Hand-over note after the visit to the rental firm

They hire out small automation cells and want a two-axis powered joint module: two harmonic drive actuators with crossed axes, standing on a bench and carrying a tool. Hirers bolt on arms of their own, crash them and send units back dirty. The firm overhauls returns itself with hand tools, so brake, seals and grease must be renewable.

What they need:
- 300 modules a year. A premium product: lost hire days hurt more than the price.
- 10 kg on the tool face. Each joint gives 133 N m continuously, 217 N m at short peaks and 150 degrees/s.
- On a flat bench, the module leans 60 degrees either way from upright about its first axis. The second swings the tool from level 150 degrees up and over, and 25 degrees down.
- No more than 130 x 130 x 285 mm standing upright with plugs in, cables aside. At most 7 kg, so one person can fit it.
- A free way through each axis for the hirer's hoses, at least 10 mm across.
- Position known at switch-on, without homing, and kept when a joint is unbolted and refitted.
- An outside stop contact must cut both drives and hold the load without software.

What it must fit:
- Their bench: four M8 screws in a row, 18 mm apart, with two 5 mm dowels on the same line, 36 mm apart and centred.
- Their tool plates: six M5 screws in two rows of three, 17 mm apart in the row, rows 22 mm apart.
- Their supply: 48 V, 1,050 W continuous, slow 30 A fuse, soft start, brake clamp, XT60 plugs. CAN bus on five-way GH plugs.

It works indoors, dry, behind a guard.

Our own shop mills, turns, grinds, prints and assembles. Suppliers cover castings, mouldings, sheet metal, forgings, springs, heat treatment, plating, paint, motors, gears, bearings and electronics.

**Design reasoning**

**What loads the joints**

The tool alone is a light load. With the upper actuator 140 mm from the first axis and the tool face 55.5 mm beyond that, 10 kg asks 98 N x 0.1955 m = 19 N m. The upper actuator, about 2.7 kg, adds 4 N m. The 133 and 217 N m are there for hirers' arms and crashes. They therefore size everything in the load path, and each joint's torque also tips the other joint's bearing and bracket.

**Two equal actuators, crossed by one bent plate**

Two equal actuators halve the spares. The module must lean, so its first axis lies level. Placing the second actuator straight ahead of the first's output then gives a level line of 87 + 8 + 111 = 206 mm, far over 130. So I hold each actuator by its output flange and let its housing turn. The first housing has a flat pad on its side, and an L-shaped link runs from there to the second's flange. A fork round the second actuator would be stiffer, but its outer leg would cover the sockets in the cap and need another bearing.

The pads' corners sweep a radius of 58 mm, so the first axis stands 60 mm over the bench. The 140 mm between axes leaves about 15 mm between the upper housing's sweep and the link's screw heads.

**Torque through a hollow middle**

A 76 x 17 mm frameless motor gives 1.5 N m. At 75% efficiency, 133 N m needs a ratio of 118. A harmonic drive with 200 and 202 teeth would give 101, and so only 114 N m. One with 240 and 242 teeth, output on the circular spline, gives 121:

- continuous: 1.5 x 121 x 0.75 = 136 N m
- peak: 2.4 x 121 x 0.75 = 218 N m
- speed: 3,025 rpm / 121 = 25 rpm, or 150 degrees/s

The gear is bought as a matched set with its crossed roller bearing on an 88 mm circle. The order states 133 N m continuous and 217 N m peak torque, and also a moment rating above 217 N m, because the other joint's torque arrives there as tilt. Twelve M3 screws of class 12.9 hold the gear to the housing: 12 x 3.7 kN x 0.15 x 51 mm = 340 N m by friction.

The motor shaft is 42CrMo4, bored 18 mm. A 6806 bearing locates it both ways, and a 6706 at the rear is preloaded by a wave spring. Inside it a steel tube, pressed into the output flange, leaves 13 mm free for hoses.

**Knowing the angle after a power cut**

The same tube carries the output angle to the rear. Both magnet rings then lie in one plane under two absolute read heads on the drive board, and no sensor cable crosses the gear. A dowel clocks each bracket on its flange, so the zero outlasts a refit.

**Holding the load without software**

A brake on the output would have to hold over 200 N m. On the motor shaft it needs 121 times less. Six springs press a lined disc with 143 N; two faces at 24 mm mean radius and a friction of 0.35 hold 2.4 N m, or 290 N m at the joint. A coil releases it. The stop contact sits in a 12 V loop that feeds the gate drivers and a second switch for each brake, so an open loop cuts the drives and closes the brakes.

**Brackets for 217 N m**

The foot is 12 mm thick at the sole, to take the bench's M8 screws. The flange lies in a 6 mm recess, which leaves a 6 mm web. The second joint's torque bends that web: 217,000 x 6 / (68 x 6²) = 532 MPa at peak, before the rounded root raises it. That already exceeds 7075 aluminium. I use 450 HB wear steel, which yields at about 1,100 MPa. With the root counted I estimate 735 MPa, still to be tested.

The link is the same steel, 8 mm thick and 66 mm wide, without a slot. A 32 mm slot would save about 60 g and leave two legs of 17 mm: 217,000 x 6 / (34 x 8²) = 598 MPa at peak, and an estimated 850 at the slot's corners. In a crash of 373 N m, the most that a brake may hold, the corners would see 850 x 373 / 217 = 1,461 MPa, a third over yield. The whole arm, 7.5 mm thick where it is faced, sees 373,000 x 6 / (66 x 7.5²) = 603 MPa. Its six M5 screws see at most 373 N m / 22 mm / 3 = 5.7 kN each, against some 7 kN of preload. Twelve M4 screws join each bracket to its output and hold about 440 N m by friction.

**Making 600 actuators a year**

Die-casting tools would not pay back on 600 housings, and every bearing seat would still need machining. The housing is turned from 6061 bar, then milled at front, rear, pads and corners. Three fins between round-bottomed grooves in each corner shed the motor's heat; the stator is bonded in right behind them. Both pads carry the tool plates' M5 pattern.

- Cap and motor cover are milled from 6061; the rear housing is turned, then milled.
- The output flange is turned from 7075.
- Brackets are laser-cut, and the link is bent. Their edges are then milled, so no laser-cut edge carries load, and the link's two bolted faces are milled square to each other after bending.
- Brake plates and shield are laser-cut sheet. Armature and brake plate are ground flat, because any unevenness eats into the 0.2 mm air gap.

**Leads that survive a refit**

Phase, brake and thermistor leads run in channels inside the pads, each with a service loop, to keyed plugs on the board. Motor cover and rear housing have open notches, so motor and brake go in with their plugs on. The thermistor's plug is too wide for the brake's 48 V socket. Outside, two 14 AWG wires and the bus cable run as one bundle, clamped at each cap and at the bench, with slack for 170 degrees of twist each way.

**Building it, and opening it again**

1. Bearing, shim, retaining ring, seal and stator go into the housing, then the rotor and motor cover.
2. The brake, already screwed into the rear housing, is lowered over the shaft's square with its coil live, so that the disc floats.
3. Gear, wave generator and flange with tube go in from the front.
4. Encoder hubs, board and cap close the rear.

Both encoder hubs are screwed on and the tube slides in the cap's bearing. An overhaul therefore needs no puller to reach the brake, and the gear comes out from the front for seals and grease.

**Check against the brief**

- Size: about 116 x 112 x 255 mm with plugs in, against 130 x 130 x 285; to be checked again with the foot's wider sole, the thicker link and the stops.
- Mass: estimated at 6.4 kg against 7, without the wider sole, a stronger link and the stops; to be weighed with them.
- Payload: met; 23 N m of 133 with its centre at the tool face.
- Continuous torque: 136 N m by calculation, but the 75% is assumed, and under 133 / (1.5 x 121) = 73% it is missed. The gear's order must state its efficiency. Whether the fins carry the heat and the gear the torque all day is to be tested.
- Peak torque: 218 N m from the motor, on the same assumed 75%, but missed at the foot once a push or a crash adds to it. Bench screws at 24 kN each keep the sole shut to an estimated 230 N m. That is a thin margin, and a level push at the tool can use it up, as the second axis stands 200 mm over the bench; to be tested. The foot must get a wider sole, worked out together with its web for that push plus a crash of 290 x 0.45 / 0.35 = 373 N m, as the linings may grip at up to 0.45; this costs mass and length. The 6 mm web would see 735 x 373 / 217 = 1,263 MPa in that crash, which is over yield.
- Speed: met. The motor is ordered for 150 / 6 x 121 = 3,025 rpm, as 3,000 would give only 149 degrees/s.
- Travel: met in reach, missed in safety; -90 to +70 degrees on a flat bench, and 170 up and 30 down with a tool on. The controller sets these limits; there are no hard stops. A controller fault could drive the first joint into the bench, or wind the second's 48 V wires until they tear. Each joint therefore needs fixed stops, the first's between 60 and 70 degrees either way, the second's between 150 and 170 up and between 25 and 30 down, as a tool swung lower meets the first actuator. The controller's limits go inside them; their places are still to be worked out. The cable loops are to be tested at both ends.
- Hose way: met, 13 mm against 10.
- Tool plates, plugs and bus: met; six M5 holes 17 mm apart in rows 22 mm apart, XT60 and five-way GH.
- Bench: missed, as it needs one more screw hole, for the cable clamp. That clamp must hold without a hole, and still in front of the cap: from the foot, the cable would run along the turning housing. Whether a magnet or a glued pad can hold it depends on what the bench is made of, which the firm has to say.
- Supply: at 133 N m and 150 degrees/s (2.62 rad/s), two motors deliver 2 x 133 x 2.62 / 0.75 = 929 W, about 1,040 W with losses against 1,050; to be tested. Joint peaks of 36 A rely on the slow fuse; to be tested. The firm must also tell us whether its supply gives 36 x 48 = 1,728 W for that long.
- Position at switch-on and after a refit: met by absolute encoders and dowels. An overhaul that takes off the encoder hubs needs a new zero, as nothing clocks the output's hub on its tube; how the firm sets it has yet to be worked out.
- Stop and holding: 290 N m by calculation; to be tested.
- Overhaul with hand tools: missed at one step, as the brake's coil must be powered while the brake is refitted. Steady 48 V would heat its 72 ohm with 32 W, against 6 W to hold, so the firm needs a lead that cuts back after pull-in; not designed yet.
- Dry indoor use: met. The electronics are vented, so the module must not be hosed down. Dirt can reach the board and magnet rings through vents and windows; these need a mesh or covers, chosen together with the cooling.
- Volume: 600 actuators a year need no casting or stamping tools, but our machine hours for them aren't worked out. Price: not costed.

After the foot, the link is the weak spot. I estimate that it winds up 0.9 degrees at rated torque and 0.2 with the payload, which no encoder sees, and that endless full reversals of rated torque may come near its fatigue strength at the screw holes. The foot's web sees 735 x 133 / 217 = 450 MPa in such reversals. Both need a fatigue calculation before release. A crash against a closed brake can load it to 290 N m, and to 373 where the linings grip at 0.45. A row of three screw holes and a dowel hole leaves 46.5 mm of its width: 373,000 x 6 / (46.5 x 7.5²) = 856 MPa, before the holes' edges raise it. A factor of 1.29 reaches yield, and a hole's edge gives more, so the link must get thicker at its sole. The gear's own friction adds to the load, so a crash test must then prove the link, and also the gear's teeth and bearing, which are ordered for 217 N m and must be ordered for the crash as well, and its M3 screws, which slip at 340 N m and then lean on their dowel. The moving parts also close to less than a finger's width, so the guard is essential.

The model that follows still lacks the foot's wider sole and stronger web, the thicker link, the fixed stops, the mesh or covers against dirt and a bench clamp that needs no hole. I won't release it until they are in.

design.py (build123d, millimetres) builds the pieces and their assembly, and ends with product, the parts list, where each made piece names the folder of its shop programs. Its other words: bodies: what moves as one, the first standing still; joins: how the copies of a body hold; joints: a tree, each at 0 in the pose drawn; stops: copies that meet at the end of a range; couples: gears, screws, belts and cables; springs: their two ends; cables: drawn only; order: each copy with the way it comes from, and how far; show: about six seconds of the product at work; stands: false if it is held, hung or bolted down; mounted: what a wall, door or bench holds; carries: the load of its use; yearly: how many are made in a year; spec: the ratings, loads, sizes and flows of such a product; drives: what moves each axis; tools: tool points with their payload; unit: two parts of one bought reducer or screw; tolerances: datums, sizes and fits that matter, by piece. Part 1 of 2:

FILE: design.py
"""Two-axis robot module: two finned hollow-shaft strain wave actuators, a foot bracket and a bent link.

Every piece of an actuator is built on the z axis, with z = 0 at the output face and +z toward the cap.
The pads lie along x, the ribs along y. A turned outline is a list of (diameter, z) or (diameter, z, chamfer).
"""
import math

from build123d import *


# ---- Fits and screws
PILOT_PLAY, GLUE_GAP = 0.03, 0.04
JOURNAL_OVER, SEAT_UNDER, SLIP = 0.01, 0.02, 0.02  # k6 journals, N7 seats, sliding seats
LEAD_IN, EDGE = 0.5, 0.3
PITCH = {2: 0.4, 2.5: 0.45, 3: 0.5, 4: 0.7, 5: 0.8, 8: 1.25}
CLEAR = {2: 2.4, 2.5: 2.7, 3: 3.4, 4: 4.5, 5: 5.5}
DRILL_PAST, DRILL_POINT = 3, 140  # pitches of drilled hole under a blind thread; point angle
M3_HEAD_ROOM, M3_SINK_D, M2_SINK_D = 6, 6.8, 4.6
DOWEL_D, DOWEL_LENGTH, REAMED = 3, 8, 0.2  # ISO 2338; what a reamer takes
DOWEL_SEAT_D, DOWEL_SLOT = DOWEL_D - SEAT_UNDER, (DOWEL_D + 1.5, DOWEL_D + SLIP)  # beside a pilot or a second dowel, a dowel only clocks, in a slot

# ---- The module
ROLL_HEIGHT, AXIS_GAP = 60, 140
PITCH_FACE = 43  # from the roll axis to the upper output face
ROLL_POSE = 2.5
# The controller keeps the roll to -90 and +70 on a flat bench, and the pitch under +30 with a tool that is taller than 15.
JOINT_RANGE = 170  # each way, as far as the cables twist
FLEX_TEETH, CIRCULAR_TEETH = 240, 242
RATIO = CIRCULAR_TEETH // (CIRCULAR_TEETH - FLEX_TEETH)

# ---- Output flange and tube
BORE_D, OUTPUT_D, FLANGE_T = 13, 86, 6
PILOT_D, PILOT_H = 64, 2  # output pilot, H7/h7
LOAD_PCD, LOAD_COUNT = 77, 12
FLANGE_SCREW_ANGLES, FLANGE_SCREW_Z = (15, 105, 195, 285), 3.2
SPLINE_PILOT_D, SPLINE_PILOT_Z = 65, 7
FLANGE_DOWEL_ANGLE, FLANGE_DOWEL_H = 45, DOWEL_LENGTH - FLANGE_T  # it clocks the bracket, so that the encoder's zero outlasts a refit
TUBE_HEAD_D, TUBE_PRESS, TUBE_START, TUBE_LAND_END = 25, 0.06, 1, 10  # the hardened head is the hub seal's land
TUBE_NOSE_D, TUBE_HEAD_END = 22.5, 12.3  # a cone of 30 degrees leads the lip on, as ISO 6194 asks
TUBE_WAIST_D, TUBE_STEP, TUBE_END_D = 16.6, 72, 15

# ---- Strain wave gear and crossed roller bearing
BODY_D, RING_START, RING_END, BRIM_END = 110, 13, 27.5, 30
RING_PCD, RING_COUNT, RING_SCREW_Z = 102, 12, 16
SPLINE_END, TEETH_START, MAIN_SEAL_D = 16, 7.5, 94
ROLLER_PCD, ROLLER_D, ROLLER_COUNT, ROLLER_Z, INNER_RING_END = 88, 4, 60, 22, 27
FLEX_BORE, FLEX_WALL, TOOTH_H, BRIM_BORE, BRIM_D = 61.3, 0.45, 0.45, 88.5, 107.5
CAM_D, CAM_LIFT, CAM_END, CAM_SLEEVE_D, CAM_LAND_END = 45, 0.25, 16.5, 35, 20.3
CAM_NOSE_D, CAM_SLEEVE_END = 32, 22.9  # the same cone for the shaft seal
CAM_SEAT_Z, CAM_PCD, CAM_SCREWS, HUB_SEAL_D, HUB_SEAL_END = 14.8, 24, 4, 32, 11.5
BRIM_DOWEL_ANGLE, BRIM_DOWEL_Z = 15, 28  # the spigot centres the brim, and one dowel clocks it
BRIM_DOWEL_DEPTH = BRIM_DOWEL_Z + DOWEL_LENGTH - BRIM_END
O_RING_CORD, O_RING_DEPTH, SPLINE_O_RING, BRIM_O_RING = 1, 0.75, 67, 91

# ---- Housing
COLLAR_END, FIN_END, HOUSING_END, LENGTH = 36, 73, 84, 87
PAD_R, PAD_W, RIB_W, CORNER_R, ROOT_R, COLLAR_ROOT_R = 55.5, 36, 19, 1.5, 6.5, 1.6
RIB_R = 53  # so that the ring screws' holes stay closed
PAD_MIDDLE, PAD_ALONG, PAD_ACROSS, PAD_THREAD = 59, 17, 22, 9.5
PAD_DOWEL_DEPTH = 5  # two dowels between the screws of the pad at -x locate the link
FIN_D, REAR_D, FLUTE_D, FLUTE_R = 92, 84, 6, 45.5
FLUTE_START = COLLAR_END + FLUTE_D / 2 + LEAD_IN
FLUTE_PLACES = (-10, -0.5, 9, 18.5)  # across each corner, from the pad toward the rib
WINDOW_W, WINDOW_H, WINDOW_R, WINDOW_PLACE, WINDOW_Z = 30, 9, 2.6, 4.5, 78
BOSS_D, BOSS_START, WALL_START, WALL_END = 50, 18, 29, 33
REAR_BORE, RING_THREAD = 79, 7
EAR_R, EAR_W, EAR_ROOT_R, EAR_THREAD = 43, 8, 1.6, 7
RIB_CHANNEL_W, RIB_CHANNEL_END, PAD_CHANNEL_W, PAD_CHANNEL_END, CHANNEL_R = 12.5, 47.5, 13.5, 52, 5.2
RIB_SCREW_R, RIB_SCREW_PITCH, PAD_SCREW, CAP_THREAD = 49.5, 6, (51, 14.5), 4  # the cap's screws: three in each rib, two in each pad
CLAMP_SCREW, CLAMP_THREAD = (40.5, 14.5), 8

# ---- Motor and its bearings (bore, outside, width)
FRONT_BEARING, FRONT_BEARING_Z = (30, 42, 7), 23  # 6806
REAR_BEARING, REAR_BEARING_Z = (30, 37, 4), 54  # 6706
TUBE_BEARING, TUBE_BEARING_Z = (15, 21, 4), 82  # 6702
SEAL_W, CLIP_GROOVE_D, CLIP_GROOVE_W, CLIP_T, CLIP_WALL = 4, 44.5, 1.85, 1.75, 3.2  # groove of DIN 472, 42 mm
BEARING_SHIM = (38, 41.8)  # chosen for 0.05 of play at most under the retaining ring, as the gear's thrust drives the shaft toward the read head
WAVE_SPRING = (33.7, 36.7, 0.3)  # the bearing's seat centres it on the outer ring
STATOR_D, STATOR_BORE, STACK_START, STACK_END, END_TURN = 76, 48, 36.5, 53.5, 3
SLOTS, POLES, TOOTH_W, SHOE_D, YOKE_D = 18, 20, 4.4, 51, 70
ROTOR_D, ROTOR_BORE, MAGNET_T = 47, 38, 2.5
SHAFT_BORE, SHAFT_START, SHAFT_END, CAM_THREAD = 18, 17.3, 68, 6.5
SQUARE_AF, SQUARE_D, SQUARE_START, SQUARE_LEAD_IN = 26, 29.8, 60.5, 1
HUB_PCD, HUB_SCREW_ANGLES, HUB_THREAD = 24, (45, 135, 225, 315), 5
COVER_START, COVER_END, SPRING_SEAT_Z = 57, 60, 59
LEAD_R, COVER_NOTCH_R, NOTCH_CORNER = 35.3, 32.5, 3.2
LOOP_X, LOOP_Z, LOOP_R = 43, 67, 5  # the leads' service loops

# ---- Brake
PLATE_Z, PLATE_T, DISC_T, ARMATURE_T, BRAKE_GAP, BRAKE_BODY_T, SHIELD_T = 60.3, 2, 1.5, 2, 0.2, 7, 0.5
DISC_Z = PLATE_Z + PLATE_T
ARMATURE_Z = DISC_Z + DISC_T
BRAKE_Z = ARMATURE_Z + ARMATURE_T + BRAKE_GAP
BRAKE_END = BRAKE_Z + BRAKE_BODY_T
BRAKE_D, BRAKE_BORE, BRAKE_R, MOUNT_R, SHIELD_BORE = 72, 36, 32, 33, 42
DISC_D, DISC_PLAY, DISC_CORNER = 58.4, 0.2, 5  # the posts keep the disc within 0.3 of the axis until the shaft is in
PLATE_D, LOBE_R = 60, 4.8
COIL_BORE, COIL_D, COIL_DEPTH, COIL_EXIT_W, COIL_EXIT_DEPTH = 42, 54, 5, 3, 3.5
POST_ANGLES, MOUNT_ANGLES, SPRING_ANGLES = (30, 150, 270), (60, 120, 210, 330), tuple(range(15, 360, 60))
POST_D, POST_BORE, POST_PLAY = 5, 3.2, 0.6
POST_BAND, ARMATURE_BAND = 0.02, 0.01  # each way on length and thickness: the gap lies between 0.15 and 0.25
# 143 N on two lined faces of 24 mm mean radius hold 2.4 N m at a friction of 0.35: 290 N m at the joint
SPRING_D, SPRING_WIRE, SPRING_COILS, SPRING_FREE, SPRING_POCKET_D, SPRING_POCKET = 5, 0.7, 4, 8.8, 5.3, 5.5
SPRING_FITTED = SPRING_POCKET + BRAKE_GAP

# ---- Rear housing, encoders, board and the inside of the cap
EAR_END, CUP_BORE, CUP_OPENING = 63, 75, 57
CUP_FLOOR = BRAKE_END + SHIELD_T
CUP_END = CUP_FLOOR + 4
CUP_NOTCH_R, CAPACITOR_NOTCH_Z, RELIEF_DEPTH, XT60_RELIEF_W, MR30_RELIEF_W = 36.3, 65.5, 2.5, 10, 6
STUD_D, STUD_H, STUD_R, STUD_ANGLES = 6, 1, 34.5, (45, 135, 225, 315)  # the board stands on four studs of the rear housing
BOARD_Z = CUP_END + STUD_H
BOARD_D, BOARD_BORE, BOARD_T, BOARD_ROOT_R = 77, 20, 1.6, 1
BOARD_TOP = BOARD_Z + BOARD_T
CAPACITOR_R, CAPACITOR_PITCH, CAPACITOR_TAB_W, CAPACITOR_PIN_HOLE = 41.8, 5, 10.5, 1  # two cans of 10 x 12.5 hang in the ribs' channels
PHASE_TAB, TAB_PLAY, TAB_FLOOR = (41.5, 16), 0.7, BOARD_Z - RELIEF_DEPTH
MOTOR_RING, OUTPUT_RING, RING_SEAT_Z, MAGNET_RING_T = (41.5, 55.5), (20, 34), 76.2, 1
MOTOR_TRACK, OUTPUT_TRACK, TRACK_GAP = (64, 1.28), (32, 1.5), 3.6  # pole pairs and pole width of the master track, for iC-MU and iC-MU150; the nonius track lies inside it
READ_HEAD = (5, 5, 0.9)
READ_HEADS = [(0, TRACK_GAP / 2 - pairs * pole / math.pi) for pairs, pole in (MOTOR_TRACK, OUTPUT_TRACK)]
MOTOR_SHIM, OUTPUT_SHIM, SHIM_T = (SHAFT_BORE, 29), (TUBE_END_D, 21), 0.3  # chosen for a gap of 0.4 under the read heads
MOTOR_HUB_D, MOTOR_HUB_START, MOTOR_HUB_Z, MOTOR_WEB_END, MOTOR_DISH_Z, HUB_ROOM = 34, 65, SHAFT_END + SHIM_T, 70, 74.6, 0.4
OUTPUT_HUB_D, OUTPUT_HUB_Z, OUTPUT_HUB_END = 19, TUBE_STEP + SHIM_T, 81
SET_SCREW, SET_SCREW_Z, SET_SCREW_ANGLES = (2, 2), 79.2, (60, 300)  # a key reaches them through the housing's windows
POWER_R, POWER_ANGLES, XT60, XT60_PITCH = 32.3, (290, 250), (15.8, 8.2, 15.5), 7.2  # AMASS XT60; either is the way in
BUS_PORTS, GH5 = [(7.3, -19), (-7.3, -19)], (9.5, 4.2, 4.1)  # JST GH
PHASE_PIN_X, PHASE_PITCH, MR30_X, MR30, MR30_PEG = 29.8, 3.5, 34, (9, 12, 5.2), (10, 6.5)  # AMASS MR30PW
XT60_PIN_HOLE, MR30_PIN_HOLE, MR30_PEG_HOLE = 4.5, 1.9, 1
PHASE_PINS = [(PHASE_PIN_X, k * PHASE_PITCH) for k in (-1, 0, 1)]
BRAKE_PORT, GH2 = (-33, -3.6), (4.1, 5.7, 4.2)  # JST GH, two ways
THERMISTOR_PORT, GH3, GH_PITCH = (-33, 4.2), (4.1, 7, 4.2), 1.25  # JST GH, three ways with the first empty: its plug is too wide for the brake's 48 V socket
SOCKET_WALL, PLUG_PRESS = 0.7, 0.04
PORT_PLAY, LATCH_ROOM, PORT_R = 0.8, 1.9, 1.6
THERMAL_PAD, THERMAL_PAD_Y = (26, 6, 1.25), 32.3
CAP_SPIGOT_H, CAP_POCKET_D, CAP_FLOOR, CAP_HUB_D, CAP_LIP_D, CAP_WAY_W = 1, 76.5, 85.5, 25, 19, 17.5
CAP_SEAT_D, CAP_INSET = TUBE_BEARING[1] + SLIP, 0.2  # the cap stays under the pads' faces, so that it comes off with the link on
CABLE_D, CABLE_BEND, BUS_BEND = 3.6, 14, 12  # two silicone wires of 14 AWG and a five-core bus cable run side by side; 7.8 across, they are squeezed in their clamps
CLAMP_BORE, CLAMP_W, CLAMP_T, CLAMP_REACH, CLAMP_TURN = 7, 10, 0.8, 8.5, 30

# ---- The cap's vents: two rings of slots, as (radius, places all round, free angle on each side of the ports)
VENT, VENT_RINGS = (4.5, 1.5), ((23, 20, 48), (34.5, 30, 42))

# ---- Brackets
BRACKET_D, BRACKET_T, BLEND_R = 89, 6, 25
HEAD_SEAT_D, HEAD_SEAT_DEPTH = 7.5, 2
FOOT_W, FOOT_RECESS_R = 68, 1
FOOT_RECESS_D = OUTPUT_D + 2 * (FOOT_RECESS_R - LEAD_IN)  # the pitch's torque bends the foot at its rounded root, which begins where the flange's face ends
FOOT_SCREWS, FOOT_THREAD = (-27, -9, 9, 27), 10  # M8 10.9 from the bench: at 24 kN each they keep the sole shut to 230 N m
FOOT_DOWELS, FOOT_DOWEL = (-18, 18), (5, 8)  # H7, for the bench's dowels
LINK_T = 8
SKIM, SKIM_D, SKIM_R = 0.5, 90, 4  # ring and sole are faced square to each other after bending
ARM_W, BEND_R, LINK_TIP, TIP_REBATE = 66, 24, 63, (4, 5)  # the arm has no slot, as its corners would yield in a crash
ARM_OFFSET = (BRACKET_D - ARM_W) / 2
LINK_FRONT, LINK_SOLE = SKIM - LINK_T, AXIS_GAP - PAD_R
SOLE_TOP = LINK_SOLE + SKIM - LINK_T
BEND_START = SOLE_TOP - BEND_R
FLANGE_SLOT_DEPTH, SOLE_DOWEL_DEPTH = FLANGE_DOWEL_H + LEAD_IN, DOWEL_LENGTH - PAD_DOWEL_DEPTH + LEAD_IN

# ---- Turned outlines: (outside, inside), each from front to rear
FLANGE_PROFILE = (
    [(PILOT_D - PILOT_PLAY, -PILOT_H, LEAD_IN), (PILOT_D - PILOT_PLAY, 0), (OUTPUT_D, 0, LEAD_IN), (OUTPUT_D, FLANGE_T, EDGE),
     (SPLINE_PILOT_D - PILOT_PLAY, FLANGE_T), (SPLINE_PILOT_D - PILOT_PLAY, SPLINE_PILOT_Z, EDGE)],
    [(BORE_D, -PILOT_H, LEAD_IN), (BORE_D, TUBE_START), (TUBE_HEAD_D, TUBE_START), (TUBE_HEAD_D, SPLINE_PILOT_Z, LEAD_IN)])
TUBE_PROFILE = (
    [(TUBE_HEAD_D + TUBE_PRESS, TUBE_START, LEAD_IN), (TUBE_HEAD_D + TUBE_PRESS, TUBE_LAND_END), (TUBE_NOSE_D, TUBE_HEAD_END), (TUBE_WAIST_D, TUBE_HEAD_END, LEAD_IN),
     (TUBE_WAIST_D, TUBE_STEP), (TUBE_END_D - PILOT_PLAY, TUBE_STEP), (TUBE_END_D - PILOT_PLAY, LENGTH, EDGE)],
    [(BORE_D, TUBE_START), (BORE_D, LENGTH, EDGE)])
HOUSING_BLANK_D = 118
FRONT_BEARING_END = FRONT_BEARING_Z + FRONT_BEARING[2]
CLIP_Z = FRONT_BEARING_END + SHIM_T
CLIP_GROOVE = (CLIP_Z + CLIP_T - CLIP_GROOVE_W, CLIP_Z + CLIP_T)
HOUSING_PROFILE = (
    [(BOSS_D, BOSS_START, LEAD_IN), (BOSS_D, WALL_START), (BRIM_BORE - PILOT_PLAY, WALL_START, EDGE), (BRIM_BORE - PILOT_PLAY, BRIM_END),
     (HOUSING_BLANK_D, BRIM_END), (HOUSING_BLANK_D, HOUSING_END)],
    [(FRONT_BEARING[1], BOSS_START, LEAD_IN), (FRONT_BEARING[1], BOSS_START + SEAL_W), (FRONT_BEARING[1] - 3.5, BOSS_START + SEAL_W),
     (FRONT_BEARING[1] - 3.5, FRONT_BEARING_Z), (FRONT_BEARING[1] - SEAT_UNDER, FRONT_BEARING_Z), (FRONT_BEARING[1] - SEAT_UNDER, WALL_END, EDGE),
     (STATOR_D - 3, WALL_END), (STATOR_D - 3, STACK_START), (STATOR_D + GLUE_GAP, STACK_START), (STATOR_D + GLUE_GAP, COVER_START, EDGE),
     (REAR_BORE, COVER_START), (REAR_BORE, HOUSING_END, EDGE)])
SHAFT_PROFILE = (
    [(FRONT_BEARING[0] - SLIP, SHAFT_START, LEAD_IN), (FRONT_BEARING[0] - SLIP, FRONT_BEARING_Z - 1), (FRONT_BEARING[0] + JOURNAL_OVER, FRONT_BEARING_Z),
     (FRONT_BEARING[0] + JOURNAL_OVER, FRONT_BEARING_END), (FRONT_BEARING[0] + 3, FRONT_BEARING_END), (FRONT_BEARING[0] + 3, STACK_START - 2), (ROTOR_BORE + 3, STACK_START - 2, EDGE),
     (ROTOR_BORE + 3, STACK_START), (ROTOR_BORE - GLUE_GAP, STACK_START), (ROTOR_BORE - GLUE_GAP, STACK_END - 0.5, LEAD_IN),
     (REAR_BEARING[0] + 2, STACK_END - 0.5), (REAR_BEARING[0] + 2, REAR_BEARING_Z), (REAR_BEARING[0] + JOURNAL_OVER, REAR_BEARING_Z),
     (REAR_BEARING[0] + JOURNAL_OVER, SPRING_SEAT_Z - 0.5), (SQUARE_D, SPRING_SEAT_Z), (SQUARE_D, SHAFT_END, SQUARE_LEAD_IN)],
    [(SHAFT_BORE, SHAFT_START, EDGE), (SHAFT_BORE, SHAFT_END, EDGE)])
EAR_BLANK_D = 2 * EAR_R + EAR_W + 2
COVER_HUB_D, COVER_SEAT_D, COVER_LIP_D = REAR_BEARING[1] + 6, REAR_BEARING[1] + SLIP, REAR_BEARING[0] + 2
CUP_D = REAR_BORE - 0.1
CUP_PROFILE = (
    [(EAR_BLANK_D, COVER_END), (EAR_BLANK_D, EAR_END), (CUP_D, EAR_END), (CUP_D, BOARD_Z)],
    [(CUP_BORE, COVER_END, EDGE), (CUP_BORE, CUP_FLOOR), (CUP_OPENING, CUP_FLOOR), (CUP_OPENING, BOARD_Z)])
BRAKE_PROFILE = ([(BRAKE_D, BRAKE_Z, EDGE), (BRAKE_D, BRAKE_END, EDGE)], [(BRAKE_BORE, BRAKE_Z, EDGE), (BRAKE_BORE, BRAKE_END, EDGE)])
POST_H = BRAKE_Z - DISC_Z
POST_PROFILE = ([(POST_D, 0), (POST_D, POST_H)], [(POST_BORE, 0), (POST_BORE, POST_H)])
RING_FACE_Z = RING_SEAT_Z + MAGNET_RING_T
MOTOR_HUB_PROFILE = (  # its skirt is centred by the square's turned corners
    [(MOTOR_HUB_D, MOTOR_HUB_START, EDGE), (MOTOR_HUB_D, BRAKE_END + HUB_ROOM), (SHIELD_BORE - 1, BRAKE_END + HUB_ROOM), (SHIELD_BORE - 1, CUP_FLOOR + 0.5),
     (MOTOR_RING[1], CUP_FLOOR + 0.5), (MOTOR_RING[1], RING_SEAT_Z), (MOTOR_RING[0] - GLUE_GAP, RING_SEAT_Z), (MOTOR_RING[0] - GLUE_GAP, RING_FACE_Z, EDGE)],
    [(SQUARE_D + PILOT_PLAY, MOTOR_HUB_START, EDGE), (SQUARE_D + PILOT_PLAY, MOTOR_HUB_Z), (SHAFT_BORE, MOTOR_HUB_Z), (SHAFT_BORE, MOTOR_WEB_END),
     (HUB_PCD + 6, MOTOR_WEB_END), (HUB_PCD + 6, MOTOR_DISH_Z), (OUTPUT_RING[1] + 1.5, MOTOR_DISH_Z), (OUTPUT_RING[1] + 1.5, RING_FACE_Z)])
OUTPUT_HUB_PROFILE = (
    [(OUTPUT_HUB_D, OUTPUT_HUB_Z, EDGE), (OUTPUT_HUB_D, MOTOR_DISH_Z + HUB_ROOM), (OUTPUT_RING[1], MOTOR_DISH_Z + HUB_ROOM), (OUTPUT_RING[1], RING_SEAT_Z),
     (OUTPUT_RING[0] - GLUE_GAP, RING_SEAT_Z), (OUTPUT_RING[0] - GLUE_GAP, RING_FACE_Z), (OUTPUT_HUB_D, RING_FACE_Z), (OUTPUT_HUB_D, OUTPUT_HUB_END, EDGE)],
    [(TUBE_END_D, OUTPUT_HUB_Z, EDGE), (TUBE_END_D, OUTPUT_HUB_END)])


# ---- Sketches and patterns
STANDING = (Align.CENTER, Align.CENTER, Align.MIN)
HANGING = (Align.CENTER, Align.CENTER, Align.MAX)


def polar(radius, angle):
    return radius * math.cos(math.radians(angle)), radius * math.sin(math.radians(angle))


def spots(radius, angles):
    """Points on a circle, at the given angles or at so many even steps."""
    return [polar(radius, a) for a in (range(0, 360, 360 // angles) if isinstance(angles, int) else angles)]


def on_face(points, z, facing=1):
    """Places on a face that looks toward the cap (1) or toward the output (-1)."""
    return [Pos(x, y, z) * Rot(0 if facing > 0 else 180, 0, 0) for x, y in points]


def chamfered(profile):
    """The outside and the inside of a turned outline as (radius, z), with their chamfers cut."""
    loop = [(p[0] / 2, p[1]) for p in profile[0] + profile[1][::-1]]
    sides = ([], [])
    for k, point in enumerate(profile[0] + profile[1][::-1]):
        here, side = loop[k], sides[k >= len(profile[0])]
        if len(point) == 2:
            side.append(here)
            continue
        for other in (loop[k - 1], loop[(k + 1) % len(loop)]):
            side.append(tuple(a + (b - a) * point[2] / math.dist(here, other) for a, b in zip(here, other)))
    return sides[0], sides[1][::-1]


def half_section(profile):
    outside, inside = chamfered(profile)
    return Face(Wire.make_polygon([(r, 0, z) for r, z in outside + inside[::-1]]))


def band(bore, outside, start, end, edge=0):
    """The half section of a plain ring."""
    cut = (edge,) if edge else ()
    return half_section(tuple([(d, start, *cut), (d, end, *cut)] for d in (outside, bore)))


def tapped(thread, depth):
    """The half section of a blind tapped hole, from z = 0 down."""
    core, floor = (thread - PITCH[thread]) / 2, depth + DRILL_PAST * PITCH[thread]
    point = core / math.tan(math.radians(DRILL_POINT / 2))
    return Face(Wire.make_polygon([(0, 0, 0), (thread / 2, 0, 0), (thread / 2, 0, -depth), (core, 0, -depth), (core, 0, -floor), (0, 0, -floor - point)]))


def tapped_hole(thread, depth):
    with BuildPart(mode=Mode.PRIVATE) as hole:
        revolve(tapped(thread, depth), Axis.Z)
    return hole.part


def reamed_hole(d, depth):
    """A blind hole from z = 0 down; the drill goes on under the reamer."""
    with BuildPart(mode=Mode.PRIVATE) as hole:
        Cylinder(d / 2, depth, align=HANGING)
        Cylinder((d - REAMED) / 2, depth + 1, align=HANGING)
    return hole.part


def at_radius(sketch, radius):
    return [v for v in sketch.vertices() if abs(math.hypot(v.X, v.Y) - radius) < 1e-3]


def cross_outline(core_d):
    """Pads and ribs on a round core."""
    with BuildSketch(mode=Mode.PRIVATE) as outline:
        Rectangle(RIB_W, BODY_D)
        Circle(RIB_R, mode=Mode.INTERSECT)
        RectangleRounded(2 * PAD_R, PAD_W, CORNER_R)
        Circle(core_d / 2)
        fillet([v for v in at_radius(outline, RIB_R) if abs(abs(v.X) - RIB_W / 2) < 1e-3], CORNER_R)
        fillet(at_radius(outline, core_d / 2), ROOT_R)
    return outline.sketch


def cap_outline():
    with BuildSketch(mode=Mode.PRIVATE) as outline:
        add(cross_outline(REAR_D))
        offset(amount=-CAP_INSET)
    return outline.sketch


def collar_outline():
    with BuildSketch(mode=Mode.PRIVATE) as outline:
        RectangleRounded(2 * PAD_R, PAD_W, CORNER_R)
        Circle(BODY_D / 2)
        fillet(at_radius(outline, BODY_D / 2), COLLAR_ROOT_R)
    return outline.sketch


def eared_outline(d):
    with BuildSketch(mode=Mode.PRIVATE) as outline:
        SlotCenterToCenter(2 * EAR_R, EAR_W, rotation=90)
        Circle(d / 2)
        fillet(at_radius(outline, d / 2), EAR_ROOT_R)
    return outline.sketch


def notches(width, radius, turn=0):
    """Two notches that open to the rim, opposite each other."""
    with BuildSketch(mode=Mode.PRIVATE) as outline:
        with PolarLocations(radius, 2, start_angle=turn):
            RectangleRounded(PAD_R - radius, width, NOTCH_CORNER, align=(Align.MIN, Align.CENTER))
    return outline.sketch


def cover_outline():
    """Its notches are open, so that it passes the motor's leads with their plugs on."""
    return eared_outline(REAR_BORE - PILOT_PLAY) - notches(PAD_CHANNEL_W, COVER_NOTCH_R)


def dowel_slot(radius, angle):
    with BuildSketch(mode=Mode.PRIVATE) as outline:
        with Locations(polar(radius, angle)):
            SlotOverall(*DOWEL_SLOT, rotation=angle)
    return outline.sketch


def board_outline():
    with BuildSketch(mode=Mode.PRIVATE) as outline:
        Circle(BOARD_D / 2)
        SlotOverall(2 * (RIB_CHANNEL_END - TAB_PLAY), CAPACITOR_TAB_W, rotation=90)
        RectangleRounded(*PHASE_TAB, BOARD_ROOT_R, align=(Align.MIN, Align.CENTER))
        fillet([v for v in at_radius(outline, BOARD_D / 2) if abs(v.Y) > 1], BOARD_ROOT_R)
    return outline.sketch


def tab_recess():
    """Room in the housing for the board's tab, and for the phase socket's pegs that stand through it."""
    with BuildSketch(mode=Mode.PRIVATE) as outline:
        with Locations((PHASE_TAB[0] + TAB_PLAY, 0)):
            RectangleRounded(PHASE_TAB[1] / 2, PHASE_TAB[1] + 2 * TAB_PLAY, PORT_R, align=(Align.MAX, Align.CENTER))
    return outline.sketch


def port_windows():
    with BuildSketch(mode=Mode.PRIVATE) as outline:
        with Locations(POWER_PORTS):
            RectangleRounded(XT60[0] + 2 * PORT_PLAY, XT60[1] + 2 * PORT_PLAY, PORT_R)
        with Locations(BUS_PORTS):
            RectangleRounded(GH5[0] + 2 * PORT_PLAY, GH5[1] + 2 * LATCH_ROOM, PORT_R)
    return outline.sketch


def channel_outline():
    """Ways for the ears and the capacitors and, in the pads, for the leads."""
    with BuildSketch(mode=Mode.PRIVATE) as outline:
        RectangleRounded(2 * PAD_CHANNEL_END, PAD_CHANNEL_W, CHANNEL_R)
        RectangleRounded(RIB_CHANNEL_W, 2 * RIB_CHANNEL_END, CHANNEL_R)
    return outline.sketch


def foot_outline():
    with BuildSketch(mode=Mode.PRIVATE) as outline:
        Rectangle(ROLL_HEIGHT, FOOT_W, align=(Align.MIN, Align.CENTER))
        Circle(BRACKET_D / 2)
        fillet([v for v in at_radius(outline, BRACKET_D / 2) if v.X > 0], BLEND_R)
    return outline.sketch


def arm_outline(length):
    """The link's ring with so much straight arm under it."""
    with BuildSketch(mode=Mode.PRIVATE) as outline:
        with Locations((ARM_OFFSET, 0)):
            Rectangle(ARM_W, length, align=(Align.CENTER, Align.MAX))
        Circle(BRACKET_D / 2)
        fillet([v for v in at_radius(outline, BRACKET_D / 2) if v.Y < -1], BLEND_R)
    return outline.sketch


def plate_outline():
    with BuildSketch(mode=Mode.PRIVATE) as outline:
        Circle(PLATE_D / 2)
        with Locations(spots(BRAKE_R, POST_ANGLES)):
            Circle(LOBE_R)
        fillet([v for v in at_radius(outline, PLATE_D / 2) if abs(v.Y) > 1e-3], 3)
    return outline.sketch


def armature_outline():
    """Three notches ride on the posts and take the braking torque."""
    with BuildSketch(mode=Mode.PRIVATE) as outline:
        Circle(BRAKE_D / 2)
        for angle in POST_ANGLES:
            with Locations(polar(BRAKE_R + POST_D, angle)):
                SlotCenterToCenter(2 * POST_D, POST_D + POST_PLAY, rotation=angle, mode=Mode.SUBTRACT)
    return outline.sketch


def toothed(count, root_d, tip_d):
    return Face(Wire.make_polygon([polar((tip_d if k % 2 else root_d) / 2, 180 * k / count) for k in range(2 * count)]))


def keyed_outline(length, width):
    """A connector's section: two cut corners keep its plug from turning round."""
    with BuildSketch(mode=Mode.PRIVATE) as outline:
        Rectangle(length, width)
        chamfer(outline.vertices().group_by(Axis.X)[0], width / 4)
    return outline.sketch


LOAD_HOLES = spots(LOAD_PCD / 2, LOAD_COUNT)
FLANGE_HOLES = spots(LOAD_PCD / 2, FLANGE_SCREW_ANGLES)
RING_HOLES = spots(RING_PCD / 2, RING_COUNT)
BRIM_DOWEL, FLANGE_DOWEL = polar(RING_PCD / 2, BRIM_DOWEL_ANGLE), polar(LOAD_PCD / 2, FLANGE_DOWEL_ANGLE)
CAM_HOLES = spots(CAM_PCD / 2, CAM_SCREWS)
HUB_HOLES = spots(HUB_PCD / 2, HUB_SCREW_ANGLES)
EAR_HOLES = spots(EAR_R, (90, 270))
POST_HOLES = spots(BRAKE_R, POST_ANGLES)
MOUNT_HOLES = spots(MOUNT_R, MOUNT_ANGLES)
SPRING_HOLES = spots(BRAKE_R, SPRING_ANGLES)
STUDS = spots(STUD_R, STUD_ANGLES)
CAPACITORS = spots(CAPACITOR_R, (90, 270))
POWER_PORTS = [Pos(*polar(POWER_R, angle)) * Rot(0, 0, angle + 90) for angle in POWER_ANGLES]
SET_SCREW_HOLES = [Rot(0, 0, angle) * Pos(OUTPUT_HUB_D / 2, 0, SET_SCREW_Z) * Rot(0, 90, 0) for angle in SET_SCREW_ANGLES]
CAP_SCREWS = ([(x * PAD_SCREW[0], y * PAD_SCREW[1]) for x in (1, -1) for y in (1, -1)]
              + [(x, side * math.sqrt(RIB_SCREW_R ** 2 - x ** 2)) for side in (1, -1) for x in (-RIB_SCREW_PITCH, 0, RIB_SCREW_PITCH)])
CLAMP_SCREWS = [(side * CLAMP_SCREW[0], CLAMP_SCREW[1]) for side in (1, -1)]  # one for each pair of ports
VENTS = [(radius, [a for a in range(0, 360, 360 // count) if abs(a - 270) > free]) for radius, count, free in VENT_RINGS]
PAD_PATTERN = [(across * PAD_ACROSS / 2, along * PAD_ALONG) for across in (-1, 1) for along in (-1, 0, 1)]
PAD_DOWEL_PATTERN = [(across * PAD_ACROSS / 2, -PAD_ALONG / 2) for across in (-1, 1)]
PAD_HOLES = [Location(Plane((side * PAD_R, y, PAD_MIDDLE + z), z_dir=(side, 0, 0))) for side in (1, -1) for y, z in PAD_PATTERN]
PAD_DOWELS = [Location(Plane((-PAD_R, y, PAD_MIDDLE + z), z_dir=(-1, 0, 0))) for y, z in PAD_DOWEL_PATTERN]
LINK_HOLES, LINK_DOWELS = [[Pos(ARM_OFFSET + along, -LINK_SOLE, PITCH_FACE + across) * Rot(90, 0, 0) for across, along in pattern] for pattern in (PAD_PATTERN, PAD_DOWEL_PATTERN)]
CORNERS = [(45, 1), (135, -1), (225, 1), (315, -1)]  # angle; the hand on which the rib lies


def flute_depth(across):
    """How far from the axis a flute's centre line lies, measured along its corner's middle."""
    return math.sqrt(FLUTE_R ** 2 - across ** 2)


# ---- Made pieces
def make_foot_bracket():
    with BuildPart(mode=Mode.PRIVATE) as recess:
        Cylinder(FOOT_RECESS_D / 2, FLANGE_T, align=STANDING)
        fillet(recess.edges().sort_by(Axis.Z)[0], FOOT_RECESS_R)
    with BuildPart() as foot:
        with BuildSketch(Plane.XY.offset(-BRACKET_T)):
            add(foot_outline())
            Circle(PILOT_D / 2, mode=Mode.SUBTRACT)
        extrude(amount=BRACKET_T + FLANGE_T)
        add(recess.part, mode=Mode.SUBTRACT)
        with Locations(on_face(LOAD_HOLES, -BRACKET_T, -1)):
            CounterBoreHole(CLEAR[4] / 2, HEAD_SEAT_D / 2, HEAD_SEAT_DEPTH, BRACKET_T)
        CounterSinkHole(PILOT_D / 2, PILOT_D / 2 + LEAD_IN, counter_sink_angle=90)
        extrude(dowel_slot(LOAD_PCD / 2, FLANGE_DOWEL_ANGLE), FLANGE_SLOT_DEPTH, dir=(0, 0, -1), mode=Mode.SUBTRACT)
        with Locations([Location(Plane((ROLL_HEIGHT, y, 0), z_dir=(1, 0, 0))) for y in FOOT_SCREWS]):
            add(tapped_hole(8, FOOT_THREAD), mode=Mode.SUBTRACT)
        with Locations([Location(Plane((ROLL_HEIGHT, y, 0), z_dir=(1, 0, 0))) for y in FOOT_DOWELS]):
            Hole(FOOT_DOWEL[0] / 2, FOOT_DOWEL[1])
    return foot.part


def make_link_bracket():
    with BuildPart(mode=Mode.PRIVATE) as skim:
        Cylinder(SKIM_D / 2 + SKIM_R, 2 * SKIM_R, align=STANDING)
        fillet(skim.edges().sort_by(Axis.Z)[0], SKIM_R)
    with BuildPart() as link:
        extrude(Pos(0, 0, SKIM) * arm_outline(BEND_START), LINK_T, dir=(0, 0, -1))
        revolve(link.faces().sort_by(Axis.Y)[0], Axis((0, -BEND_START, SKIM + BEND_R), (-1, 0, 0)), 90)
        extrude(link.faces().sort_by(Axis.Z)[-1], LINK_TIP - SKIM - BEND_R)
        add(skim.part, mode=Mode.SUBTRACT)
        with Locations((ARM_OFFSET, -LINK_SOLE, LINK_TIP)):
            Box(BRACKET_D, 2 * SKIM, LINK_TIP, align=(Align.CENTER, Align.MAX, Align.MAX), mode=Mode.SUBTRACT)
            Box(BRACKET_D, 2 * TIP_REBATE[1], TIP_REBATE[0], align=HANGING, mode=Mode.SUBTRACT)
        CounterSinkHole(PILOT_D / 2, PILOT_D / 2 + LEAD_IN, LINK_T, counter_sink_angle=90)
        extrude(dowel_slot(LOAD_PCD / 2, FLANGE_DOWEL_ANGLE), FLANGE_SLOT_DEPTH, dir=(0, 0, -1), mode=Mode.SUBTRACT)
        with Locations(on_face(LOAD_HOLES, LINK_FRONT, -1)):
            CounterBoreHole(CLEAR[4] / 2, HEAD_SEAT_D / 2, HEAD_SEAT_DEPTH, LINK_T)
        with Locations(LINK_HOLES):
            Hole(CLEAR[5] / 2, LINK_T)
        with Locations(LINK_DOWELS[0]):
            add(reamed_hole(DOWEL_D + SLIP, SOLE_DOWEL_DEPTH), mode=Mode.SUBTRACT)
        extrude(LINK_DOWELS[1] * dowel_slot(0, 90), SOLE_DOWEL_DEPTH, dir=(0, 1, 0), mode=Mode.SUBTRACT)
    return link.part


def make_output_flange():
    with BuildPart() as flange:
        revolve(half_section(FLANGE_PROFILE), Axis.Z)
        with Locations(LOAD_HOLES):
            Hole(CLEAR[4] / 2)
        with Locations(FLANGE_HOLES):
            Hole(CLEAR[3] / 2)
        with Locations(FLANGE_DOWEL):
            Hole(DOWEL_SEAT_D / 2)
        with BuildSketch():  # the screw heads' seats open to the rim
            for angle in FLANGE_SCREW_ANGLES:
                with Locations(polar(LOAD_PCD / 2 + M3_HEAD_ROOM, angle)):
                    SlotCenterToCenter(2 * M3_HEAD_ROOM, M3_HEAD_ROOM, rotation=angle)
        extrude(amount=FLANGE_SCREW_Z, mode=Mode.SUBTRACT)
    return flange.part


def make_central_tube():
    with BuildPart() as tube:
        revolve(half_section(TUBE_PROFILE), Axis.Z)
    return tube.part


def make_housing():
    with BuildPart(mode=Mode.PRIVATE) as outside:
        extrude(Pos(0, 0, BOSS_START) * collar_outline(), COLLAR_END - BOSS_START, dir=(0, 0, 1))
        extrude(Pos(0, 0, COLLAR_END) * cross_outline(FIN_D), FIN_END - COLLAR_END, dir=(0, 0, 1))
        extrude(Pos(0, 0, FIN_END) * cross_outline(REAR_D), HOUSING_END - FIN_END, dir=(0, 0, 1))
    with BuildPart() as housing:
        revolve(half_section(HOUSING_PROFILE), Axis.Z)
        add(outside.part, mode=Mode.INTERSECT)
        revolve(band(FRONT_BEARING[0], CLIP_GROOVE_D, *CLIP_GROOVE), Axis.Z, mode=Mode.SUBTRACT)
        extrude(Pos(0, 0, COVER_START) * channel_outline(), HOUSING_END - COVER_START, dir=(0, 0, 1), mode=Mode.SUBTRACT)
        extrude(Pos(0, 0, TAB_FLOOR) * tab_recess(), HOUSING_END, dir=(0, 0, 1), mode=Mode.SUBTRACT)
        for angle, hand in CORNERS:
            with Locations([Rot(0, 0, angle) * Pos(flute_depth(across), hand * across, FLUTE_START) for across in FLUTE_PLACES]):
                add(flute(WINDOW_Z - FLUTE_START), mode=Mode.SUBTRACT)
            with BuildSketch(Plane(Vector(*polar(FIN_D / 3, angle), WINDOW_Z), x_dir=polar(1, angle + 90), z_dir=polar(1, angle))):
                with Locations((hand * WINDOW_PLACE, 0)):
                    RectangleRounded(WINDOW_W, WINDOW_H, WINDOW_R)
            extrude(amount=FIN_D / 4, mode=Mode.SUBTRACT)
        with Locations(on_face(RING_HOLES, BRIM_END, -1)):
            add(tapped_hole(3, RING_THREAD), mode=Mode.SUBTRACT)
        with Locations(on_face([BRIM_DOWEL], BRIM_END, -1)):
            add(reamed_hole(DOWEL_SEAT_D, BRIM_DOWEL_DEPTH), mode=Mode.SUBTRACT)
        with Locations(on_face(EAR_HOLES, COVER_START)):
            add(tapped_hole(3, EAR_THREAD), mode=Mode.SUBTRACT)
        with Locations(on_face(CAP_SCREWS, HOUSING_END)):
            add(tapped_hole(2, CAP_THREAD), mode=Mode.SUBTRACT)
        with Locations(on_face(CLAMP_SCREWS, HOUSING_END)):
            add(tapped_hole(3, CLAMP_THREAD), mode=Mode.SUBTRACT)
        with Locations(PAD_HOLES):
            add(tapped_hole(5, PAD_THREAD), mode=Mode.SUBTRACT)
        with Locations(PAD_DOWELS):
            add(reamed_hole(DOWEL_SEAT_D, PAD_DOWEL_DEPTH), mode=Mode.SUBTRACT)
    return housing.part


def flute(length):
    """The round-bottomed groove between two fins, open toward +x."""
    with BuildPart(mode=Mode.PRIVATE) as groove:
        with BuildSketch(Plane.YZ.offset(-FLUTE_D / 2)):
            with Locations((0, length / 2)):
                SlotCenterToCenter(length, FLUTE_D, rotation=90)
        extrude(amount=2 * FLUTE_D)
        fillet(groove.faces().sort_by(Axis.X)[0].edges(), FLUTE_D / 2 - 0.01)
    return groove.part


def make_motor_shaft():
    with BuildPart(mode=Mode.PRIVATE) as square:  # it drives the friction disc
        with Locations((0, 0, SHAFT_END)):
            Box(SQUARE_AF, SQUARE_AF, SHAFT_END - SQUARE_START, align=HANGING)
        chamfer(square.edges().group_by(Axis.Z)[-1], SQUARE_LEAD_IN)
        Cylinder(ROTOR_D / 2, SQUARE_START, align=STANDING)
    with BuildPart() as shaft:
        revolve(half_section(SHAFT_PROFILE), Axis.Z)
        add(square.part, mode=Mode.INTERSECT)
        with Locations(on_face(CAM_HOLES, SHAFT_START, -1)):
            add(tapped_hole(3, CAM_THREAD), mode=Mode.SUBTRACT)
        with Locations(on_face(HUB_HOLES, SHAFT_END)):
            add(tapped_hole(2.5, HUB_THREAD), mode=Mode.SUBTRACT)
    return shaft.part


def make_motor_cover():
    with BuildPart() as cover:
        with BuildSketch(Plane.XY.offset(COVER_START)):
            add(cover_outline())
            with Locations(EAR_HOLES):
                Circle(CLEAR[3] / 2, mode=Mode.SUBTRACT)
        extrude(amount=COVER_END - COVER_START)
        with Locations(on_face([(0, 0)], REAR_BEARING_Z, -1)):
            Cylinder(COVER_HUB_D / 2, COVER_START - REAR_BEARING_Z, align=HANGING)
            CounterBoreHole(COVER_LIP_D / 2, COVER_SEAT_D / 2, SPRING_SEAT_Z - REAR_BEARING_Z)
            Cone(COVER_SEAT_D / 2, COVER_SEAT_D / 2 + EDGE, EDGE, align=HANGING, mode=Mode.SUBTRACT)
    return cover.part


def make_rear_housing():
    with BuildPart() as cup:
        revolve(half_section(CUP_PROFILE), Axis.Z)
        extrude(eared_outline(CUP_D) - notches(PAD_CHANNEL_W, CUP_NOTCH_R), CUP_END, dir=(0, 0, 1), mode=Mode.INTERSECT)
        extrude(Pos(0, 0, CAPACITOR_NOTCH_Z) * notches(RIB_CHANNEL_W, CUP_NOTCH_R, 90), CUP_END, dir=(0, 0, 1), mode=Mode.SUBTRACT)
        with BuildSketch(Plane.XY.offset(CUP_END)):  # room under the sockets' pins
            with Locations(POWER_PORTS):
                SlotCenterToCenter(XT60_PITCH, XT60_RELIEF_W)
            with Locations(PHASE_PINS[1]):
                SlotCenterToCenter(2 * PHASE_PITCH, MR30_RELIEF_W, rotation=90)
        extrude(amount=-RELIEF_DEPTH, mode=Mode.SUBTRACT)
        with Locations(on_face(STUDS, CUP_END)):
            Cylinder(STUD_D / 2, STUD_H, align=STANDING)
            Hole(2.5 / 2)
        with Locations(EAR_HOLES):
            Hole(CLEAR[3] / 2)
        with Locations(on_face(MOUNT_HOLES, CUP_END)):
            CounterSinkHole(CLEAR[3] / 2, M3_SINK_D / 2, counter_sink_angle=90)
    return cup.part


def make_brake_body():
    with BuildPart() as body:
        revolve(half_section(BRAKE_PROFILE), Axis.Z)
        revolve(band(COIL_BORE, COIL_D, BRAKE_Z, BRAKE_Z + COIL_DEPTH), Axis.Z, mode=Mode.SUBTRACT)
        with Locations((-BRAKE_R, 0, BRAKE_Z)):
            Box(BRAKE_D - COIL_D + 2, COIL_EXIT_W, COIL_EXIT_DEPTH, align=STANDING, mode=Mode.SUBTRACT)
        with Locations(on_face(SPRING_HOLES, BRAKE_Z)):
            Cylinder(SPRING_POCKET_D / 2, SPRING_POCKET, align=STANDING, mode=Mode.SUBTRACT)
        with Locations(POST_HOLES + MOUNT_HOLES):
            Hole(3 / 2)
    return body.part


def make_armature():
    with BuildPart() as armature:
        extrude(Pos(0, 0, ARMATURE_Z) * armature_outline(), ARMATURE_T, dir=(0, 0, 1))
        Hole(BRAKE_BORE / 2)
    return armature.part


def make_brake_plate():
    with BuildPart() as plate:
        extrude(Pos(0, 0, PLATE_Z) * plate_outline(), PLATE_T, dir=(0, 0, 1))
        Hole(BRAKE_BORE / 2)
        with Locations(on_face(POST_HOLES, PLATE_Z, -1)):
            CounterSinkHole(CLEAR[3] / 2, M3_SINK_D / 2, counter_sink_angle=90)
    return plate.part


def make_brake_post():
    with BuildPart() as post:
        revolve(half_section(POST_PROFILE), Axis.Z)
    return post.part


def make_brake_spring():
    with BuildPart() as spring:
        revolve(band(SPRING_D - 2 * SPRING_WIRE, SPRING_D, 0, SPRING_FITTED), Axis.Z)
    return spring.part


def make_magnetic_shield():
    with BuildPart() as shield:
        with BuildSketch(Plane.XY.offset(BRAKE_END)):
            Circle(BRAKE_D / 2)
            Circle(SHIELD_BORE / 2, mode=Mode.SUBTRACT)
            with Locations(MOUNT_HOLES):
                Circle(CLEAR[3] / 2, mode=Mode.SUBTRACT)
        extrude(amount=SHIELD_T)
    return shield.part


def make_motor_shim():
    with BuildPart() as shim:
        revolve(band(*MOTOR_SHIM, SHAFT_END, MOTOR_HUB_Z), Axis.Z)
        with Locations(on_face(HUB_HOLES, MOTOR_HUB_Z)):
            Hole(CLEAR[2.5] / 2)
    return shim.part


def make_motor_encoder_hub():
    with BuildPart() as hub:
        revolve(half_section(MOTOR_HUB_PROFILE), Axis.Z)
        with Locations(on_face(HUB_HOLES, MOTOR_WEB_END)):
            Hole(CLEAR[2.5] / 2)
    return hub.part

def make_output_encoder_hub():
    with BuildPart() as hub:
        revolve(half_section(OUTPUT_HUB_PROFILE), Axis.Z)
        with Locations(SET_SCREW_HOLES):
            Hole(SET_SCREW[0] / 2, OUTPUT_HUB_D / 4)
    return hub.part


def make_drive_board():
    with BuildPart() as board:
        with BuildSketch():
            add(board_outline())
            Circle(BOARD_BORE / 2, mode=Mode.SUBTRACT)
            with Locations(STUDS):
                Circle(CLEAR[2.5] / 2, mode=Mode.SUBTRACT)
            for places, pitch, d in ((POWER_PORTS, XT60_PITCH, XT60_PIN_HOLE), (CAPACITORS, CAPACITOR_PITCH, CAPACITOR_PIN_HOLE)):
                with Locations(places):
                    with GridLocations(pitch, 0, 2, 1):
                        Circle(d / 2, mode=Mode.SUBTRACT)
            with Locations(PHASE_PINS):
                Circle(MR30_PIN_HOLE / 2, mode=Mode.SUBTRACT)
            with Locations([(PHASE_PIN_X + MR30_PEG[0], side * MR30_PEG[1]) for side in (1, -1)]):
                Circle(MR30_PEG_HOLE / 2, mode=Mode.SUBTRACT)
        extrude(amount=BOARD_T)
    return board.part


def make_rear_cap():
    with BuildPart() as cap:
        extrude(Pos(0, 0, HOUSING_END) * cap_outline(), LENGTH - HOUSING_END, dir=(0, 0, 1))
        chamfer(cap.faces().sort_by(Axis.Z)[-1].edges(), LEAD_IN)
        with Locations((0, 0, HOUSING_END)):
            Cylinder((REAR_BORE - PILOT_PLAY) / 2, CAP_SPIGOT_H, align=HANGING)
        with BuildSketch(Plane.XY.offset(CAP_FLOOR)):
            Circle(CAP_POCKET_D / 2)
            RectangleRounded(2 * PAD_CHANNEL_END, CAP_WAY_W, CHANNEL_R)
        extrude(amount=TUBE_BEARING_Z - CAP_FLOOR, mode=Mode.SUBTRACT)
        with Locations((0, 0, TUBE_BEARING_Z)):
            Cylinder(CAP_HUB_D / 2, CAP_FLOOR - TUBE_BEARING_Z, align=STANDING)
        with Locations(on_face([(0, 0)], TUBE_BEARING_Z, -1)):
            CounterBoreHole(CAP_LIP_D / 2, CAP_SEAT_D / 2, TUBE_BEARING[2])
            Cone(CAP_SEAT_D / 2, CAP_SEAT_D / 2 + EDGE, EDGE, align=HANGING, mode=Mode.SUBTRACT)
        with BuildSketch(Plane.XY.offset(HOUSING_END)):
            add(port_windows())
            with Locations(CLAMP_SCREWS):
                Circle(CLEAR[3] / 2)
            with Locations([Rot(0, 0, angle) * Pos(radius, 0) for radius, angles in VENTS for angle in angles]):
                SlotOverall(*VENT)
        extrude(amount=LENGTH - HOUSING_END, mode=Mode.SUBTRACT)
        with Locations(on_face(CAP_SCREWS, LENGTH)):
            CounterSinkHole(CLEAR[2] / 2, M2_SINK_D / 2, counter_sink_angle=90)
    return cap.part


# ---- Bought pieces
def make_flexspline():
    # relaxed and round, with its teeth just out of mesh
    cup_d, skin = FLEX_BORE + 2 * FLEX_WALL, RING_END + FLEX_WALL
    with BuildPart() as spline:
        revolve(half_section(([(cup_d, TEETH_START), (cup_d, RING_END), (BRIM_D - PILOT_PLAY, RING_END, EDGE), (BRIM_D - PILOT_PLAY, BRIM_END)],
                              [(FLEX_BORE, TEETH_START), (FLEX_BORE, skin), (BRIM_BORE, skin), (BRIM_BORE, BRIM_END, EDGE)])), Axis.Z)
        with BuildSketch(Plane.XY.offset(TEETH_START)):
            add(toothed(FLEX_TEETH, cup_d + 0.05, cup_d + 2 * TOOTH_H))
            Circle(FLEX_BORE / 2, mode=Mode.SUBTRACT)
        extrude(amount=SPLINE_END - TEETH_START)
        revolve(o_ring_groove(BRIM_O_RING, BRIM_END - O_RING_DEPTH), Axis.Z, mode=Mode.SUBTRACT)
        with Locations(RING_HOLES):
            Hole(CLEAR[3] / 2)
        extrude(dowel_slot(RING_PCD / 2, BRIM_DOWEL_ANGLE), BRIM_END, dir=(0, 0, 1), mode=Mode.SUBTRACT)
    return spline.part


def o_ring_groove(bore, z):
    return band(bore - 0.4 * O_RING_CORD, bore + 2.4 * O_RING_CORD, z, z + O_RING_DEPTH)


def make_circular_spline():
    tip_d = FLEX_BORE + 2 * FLEX_WALL + 2 * TOOTH_H + 0.1
    with BuildPart() as spline:
        revolve(half_section(([(OUTPUT_D, FLANGE_T, EDGE), (OUTPUT_D, SPLINE_END)],
                              [(SPLINE_PILOT_D, FLANGE_T, EDGE), (SPLINE_PILOT_D, TEETH_START), (FLEX_BORE, TEETH_START), (FLEX_BORE, SPLINE_END)])), Axis.Z)
        extrude(toothed(CIRCULAR_TEETH, tip_d + 2 * TOOTH_H, tip_d), SPLINE_END, dir=(0, 0, 1), mode=Mode.SUBTRACT)
        revolve(o_ring_groove(SPLINE_O_RING, FLANGE_T), Axis.Z, mode=Mode.SUBTRACT)
        with Locations(LOAD_HOLES):
            Hole(CLEAR[4] / 2)
        with Locations(FLANGE_HOLES):
            Hole(CLEAR[3] / 2)
    return spline.part


def make_wave_cam():
    with BuildPart() as cam:
        with BuildSketch(Plane.XY.offset(TEETH_START)):
            Ellipse(CAM_D / 2 + CAM_LIFT, CAM_D / 2 - CAM_LIFT)
        extrude(amount=CAM_END - TEETH_START)
        with Locations((0, 0, CAM_END)):
            Cylinder(CAM_SLEEVE_D / 2, CAM_LAND_END - CAM_END, align=STANDING)
        with Locations((0, 0, CAM_LAND_END)):
            Cone(CAM_SLEEVE_D / 2, CAM_NOSE_D / 2, CAM_SLEEVE_END - CAM_LAND_END, align=STANDING)
        for d, start, end in ((HUB_SEAL_D, TEETH_START, HUB_SEAL_END), (CAM_PCD + M3_HEAD_ROOM, HUB_SEAL_END, CAM_SEAT_Z),
                              (SHAFT_BORE + 0.5, CAM_SEAT_Z, SHAFT_START), (FRONT_BEARING[0], SHAFT_START, CAM_SLEEVE_END)):
            with Locations((0, 0, start)):
                Cylinder(d / 2, end - start, align=STANDING, mode=Mode.SUBTRACT)
        with Locations(CAM_HOLES):
            Hole(CLEAR[3] / 2)
    return cam.part


def make_flexible_bearing():
    race, ball_d, balls = 1.8, 5.5, 23
    inner, outer = CAM_D / 2, FLEX_BORE / 2 - CAM_LIFT - 0.05
    with BuildPart() as bearing:
        with BuildSketch(Plane.XY.offset(TEETH_START)):
            for r, mode in ((outer, Mode.ADD), (outer - race, Mode.SUBTRACT), (inner + race, Mode.ADD), (inner, Mode.SUBTRACT)):
                Ellipse(r + CAM_LIFT, r - CAM_LIFT, mode=mode)
        extrude(amount=CAM_END - TEETH_START)
        angles = [360 * (k + 0.5) / balls for k in range(balls)]
        with Locations([Pos(*polar((inner + outer) / 2 + polar(CAM_LIFT, 2 * a)[0], a), (TEETH_START + CAM_END) / 2) * Rot(0, 0, a + 90) for a in angles]):
            Sphere(ball_d / 2)
    return bearing.part


def raceway(side):
    """The vee that the crossed rollers run in, opening from the outer (1) or inner (-1) ring."""
    reach, lip = ROLLER_D / math.sqrt(2) + 0.05 * side, ROLLER_PCD + 0.5 * side
    return [(lip, ROLLER_Z - reach + 0.25), (ROLLER_PCD + 2 * reach * side, ROLLER_Z), (lip, ROLLER_Z + reach - 0.25)]


def make_output_bearing_outer():
    with BuildPart() as ring:
        revolve(half_section(([(BODY_D, RING_START, LEAD_IN), (BODY_D, BRIM_END - 0.1)],
                              [(MAIN_SEAL_D, RING_START, EDGE), (MAIN_SEAL_D, SPLINE_END), (ROLLER_PCD + 0.5, SPLINE_END), *raceway(1),
                               (ROLLER_PCD + 0.5, RING_END), (BRIM_D, RING_END), (BRIM_D, BRIM_END - 0.1)])), Axis.Z)
        with Locations(on_face(RING_HOLES, RING_START, -1)):
            CounterBoreHole(CLEAR[3] / 2, M3_HEAD_ROOM / 2 - 0.1, RING_SCREW_Z - RING_START)
    return ring.part


def make_output_bearing_inner():
    with BuildPart() as ring:
        revolve(half_section(([(ROLLER_PCD - 0.5, SPLINE_END, LEAD_IN), *raceway(-1), (ROLLER_PCD - 0.5, INNER_RING_END, EDGE)],
                              [(SPLINE_PILOT_D, SPLINE_END, EDGE), (SPLINE_PILOT_D, INNER_RING_END, EDGE)])), Axis.Z)
        with Locations([Rot(0, 0, 360 * (k + 0.5) / ROLLER_COUNT) * Pos(ROLLER_PCD / 2, 0, ROLLER_Z) * Rot(0, 45 if k % 2 else -45, 0) for k in range(ROLLER_COUNT)]):
            Cylinder(ROLLER_D / 2, ROLLER_D - 0.2)
        for thread, holes in ((4, LOAD_HOLES), (3, FLANGE_HOLES)):
            with Locations(holes):
                Hole(thread / 2)
    return ring.part


def make_lip_seal(shaft_d, seat_d, width):
    """Its lip is drawn a little into the shaft."""
    middle = (shaft_d + seat_d) / 2
    with BuildPart() as seal:
        revolve(half_section(([(seat_d, 0), (seat_d, width, LEAD_IN)],
                              [(shaft_d + 1, 0), (shaft_d - 0.2, width * 0.6), (shaft_d + 1, width * 0.8), (middle - 1, width * 0.3), (middle + 1, width * 0.3), (middle + 1, width)])), Axis.Z)
    return seal.part


def make_o_ring(bore):
    with BuildPart() as ring:
        Torus((bore + O_RING_CORD) / 2, O_RING_CORD / 2)
    return ring.part
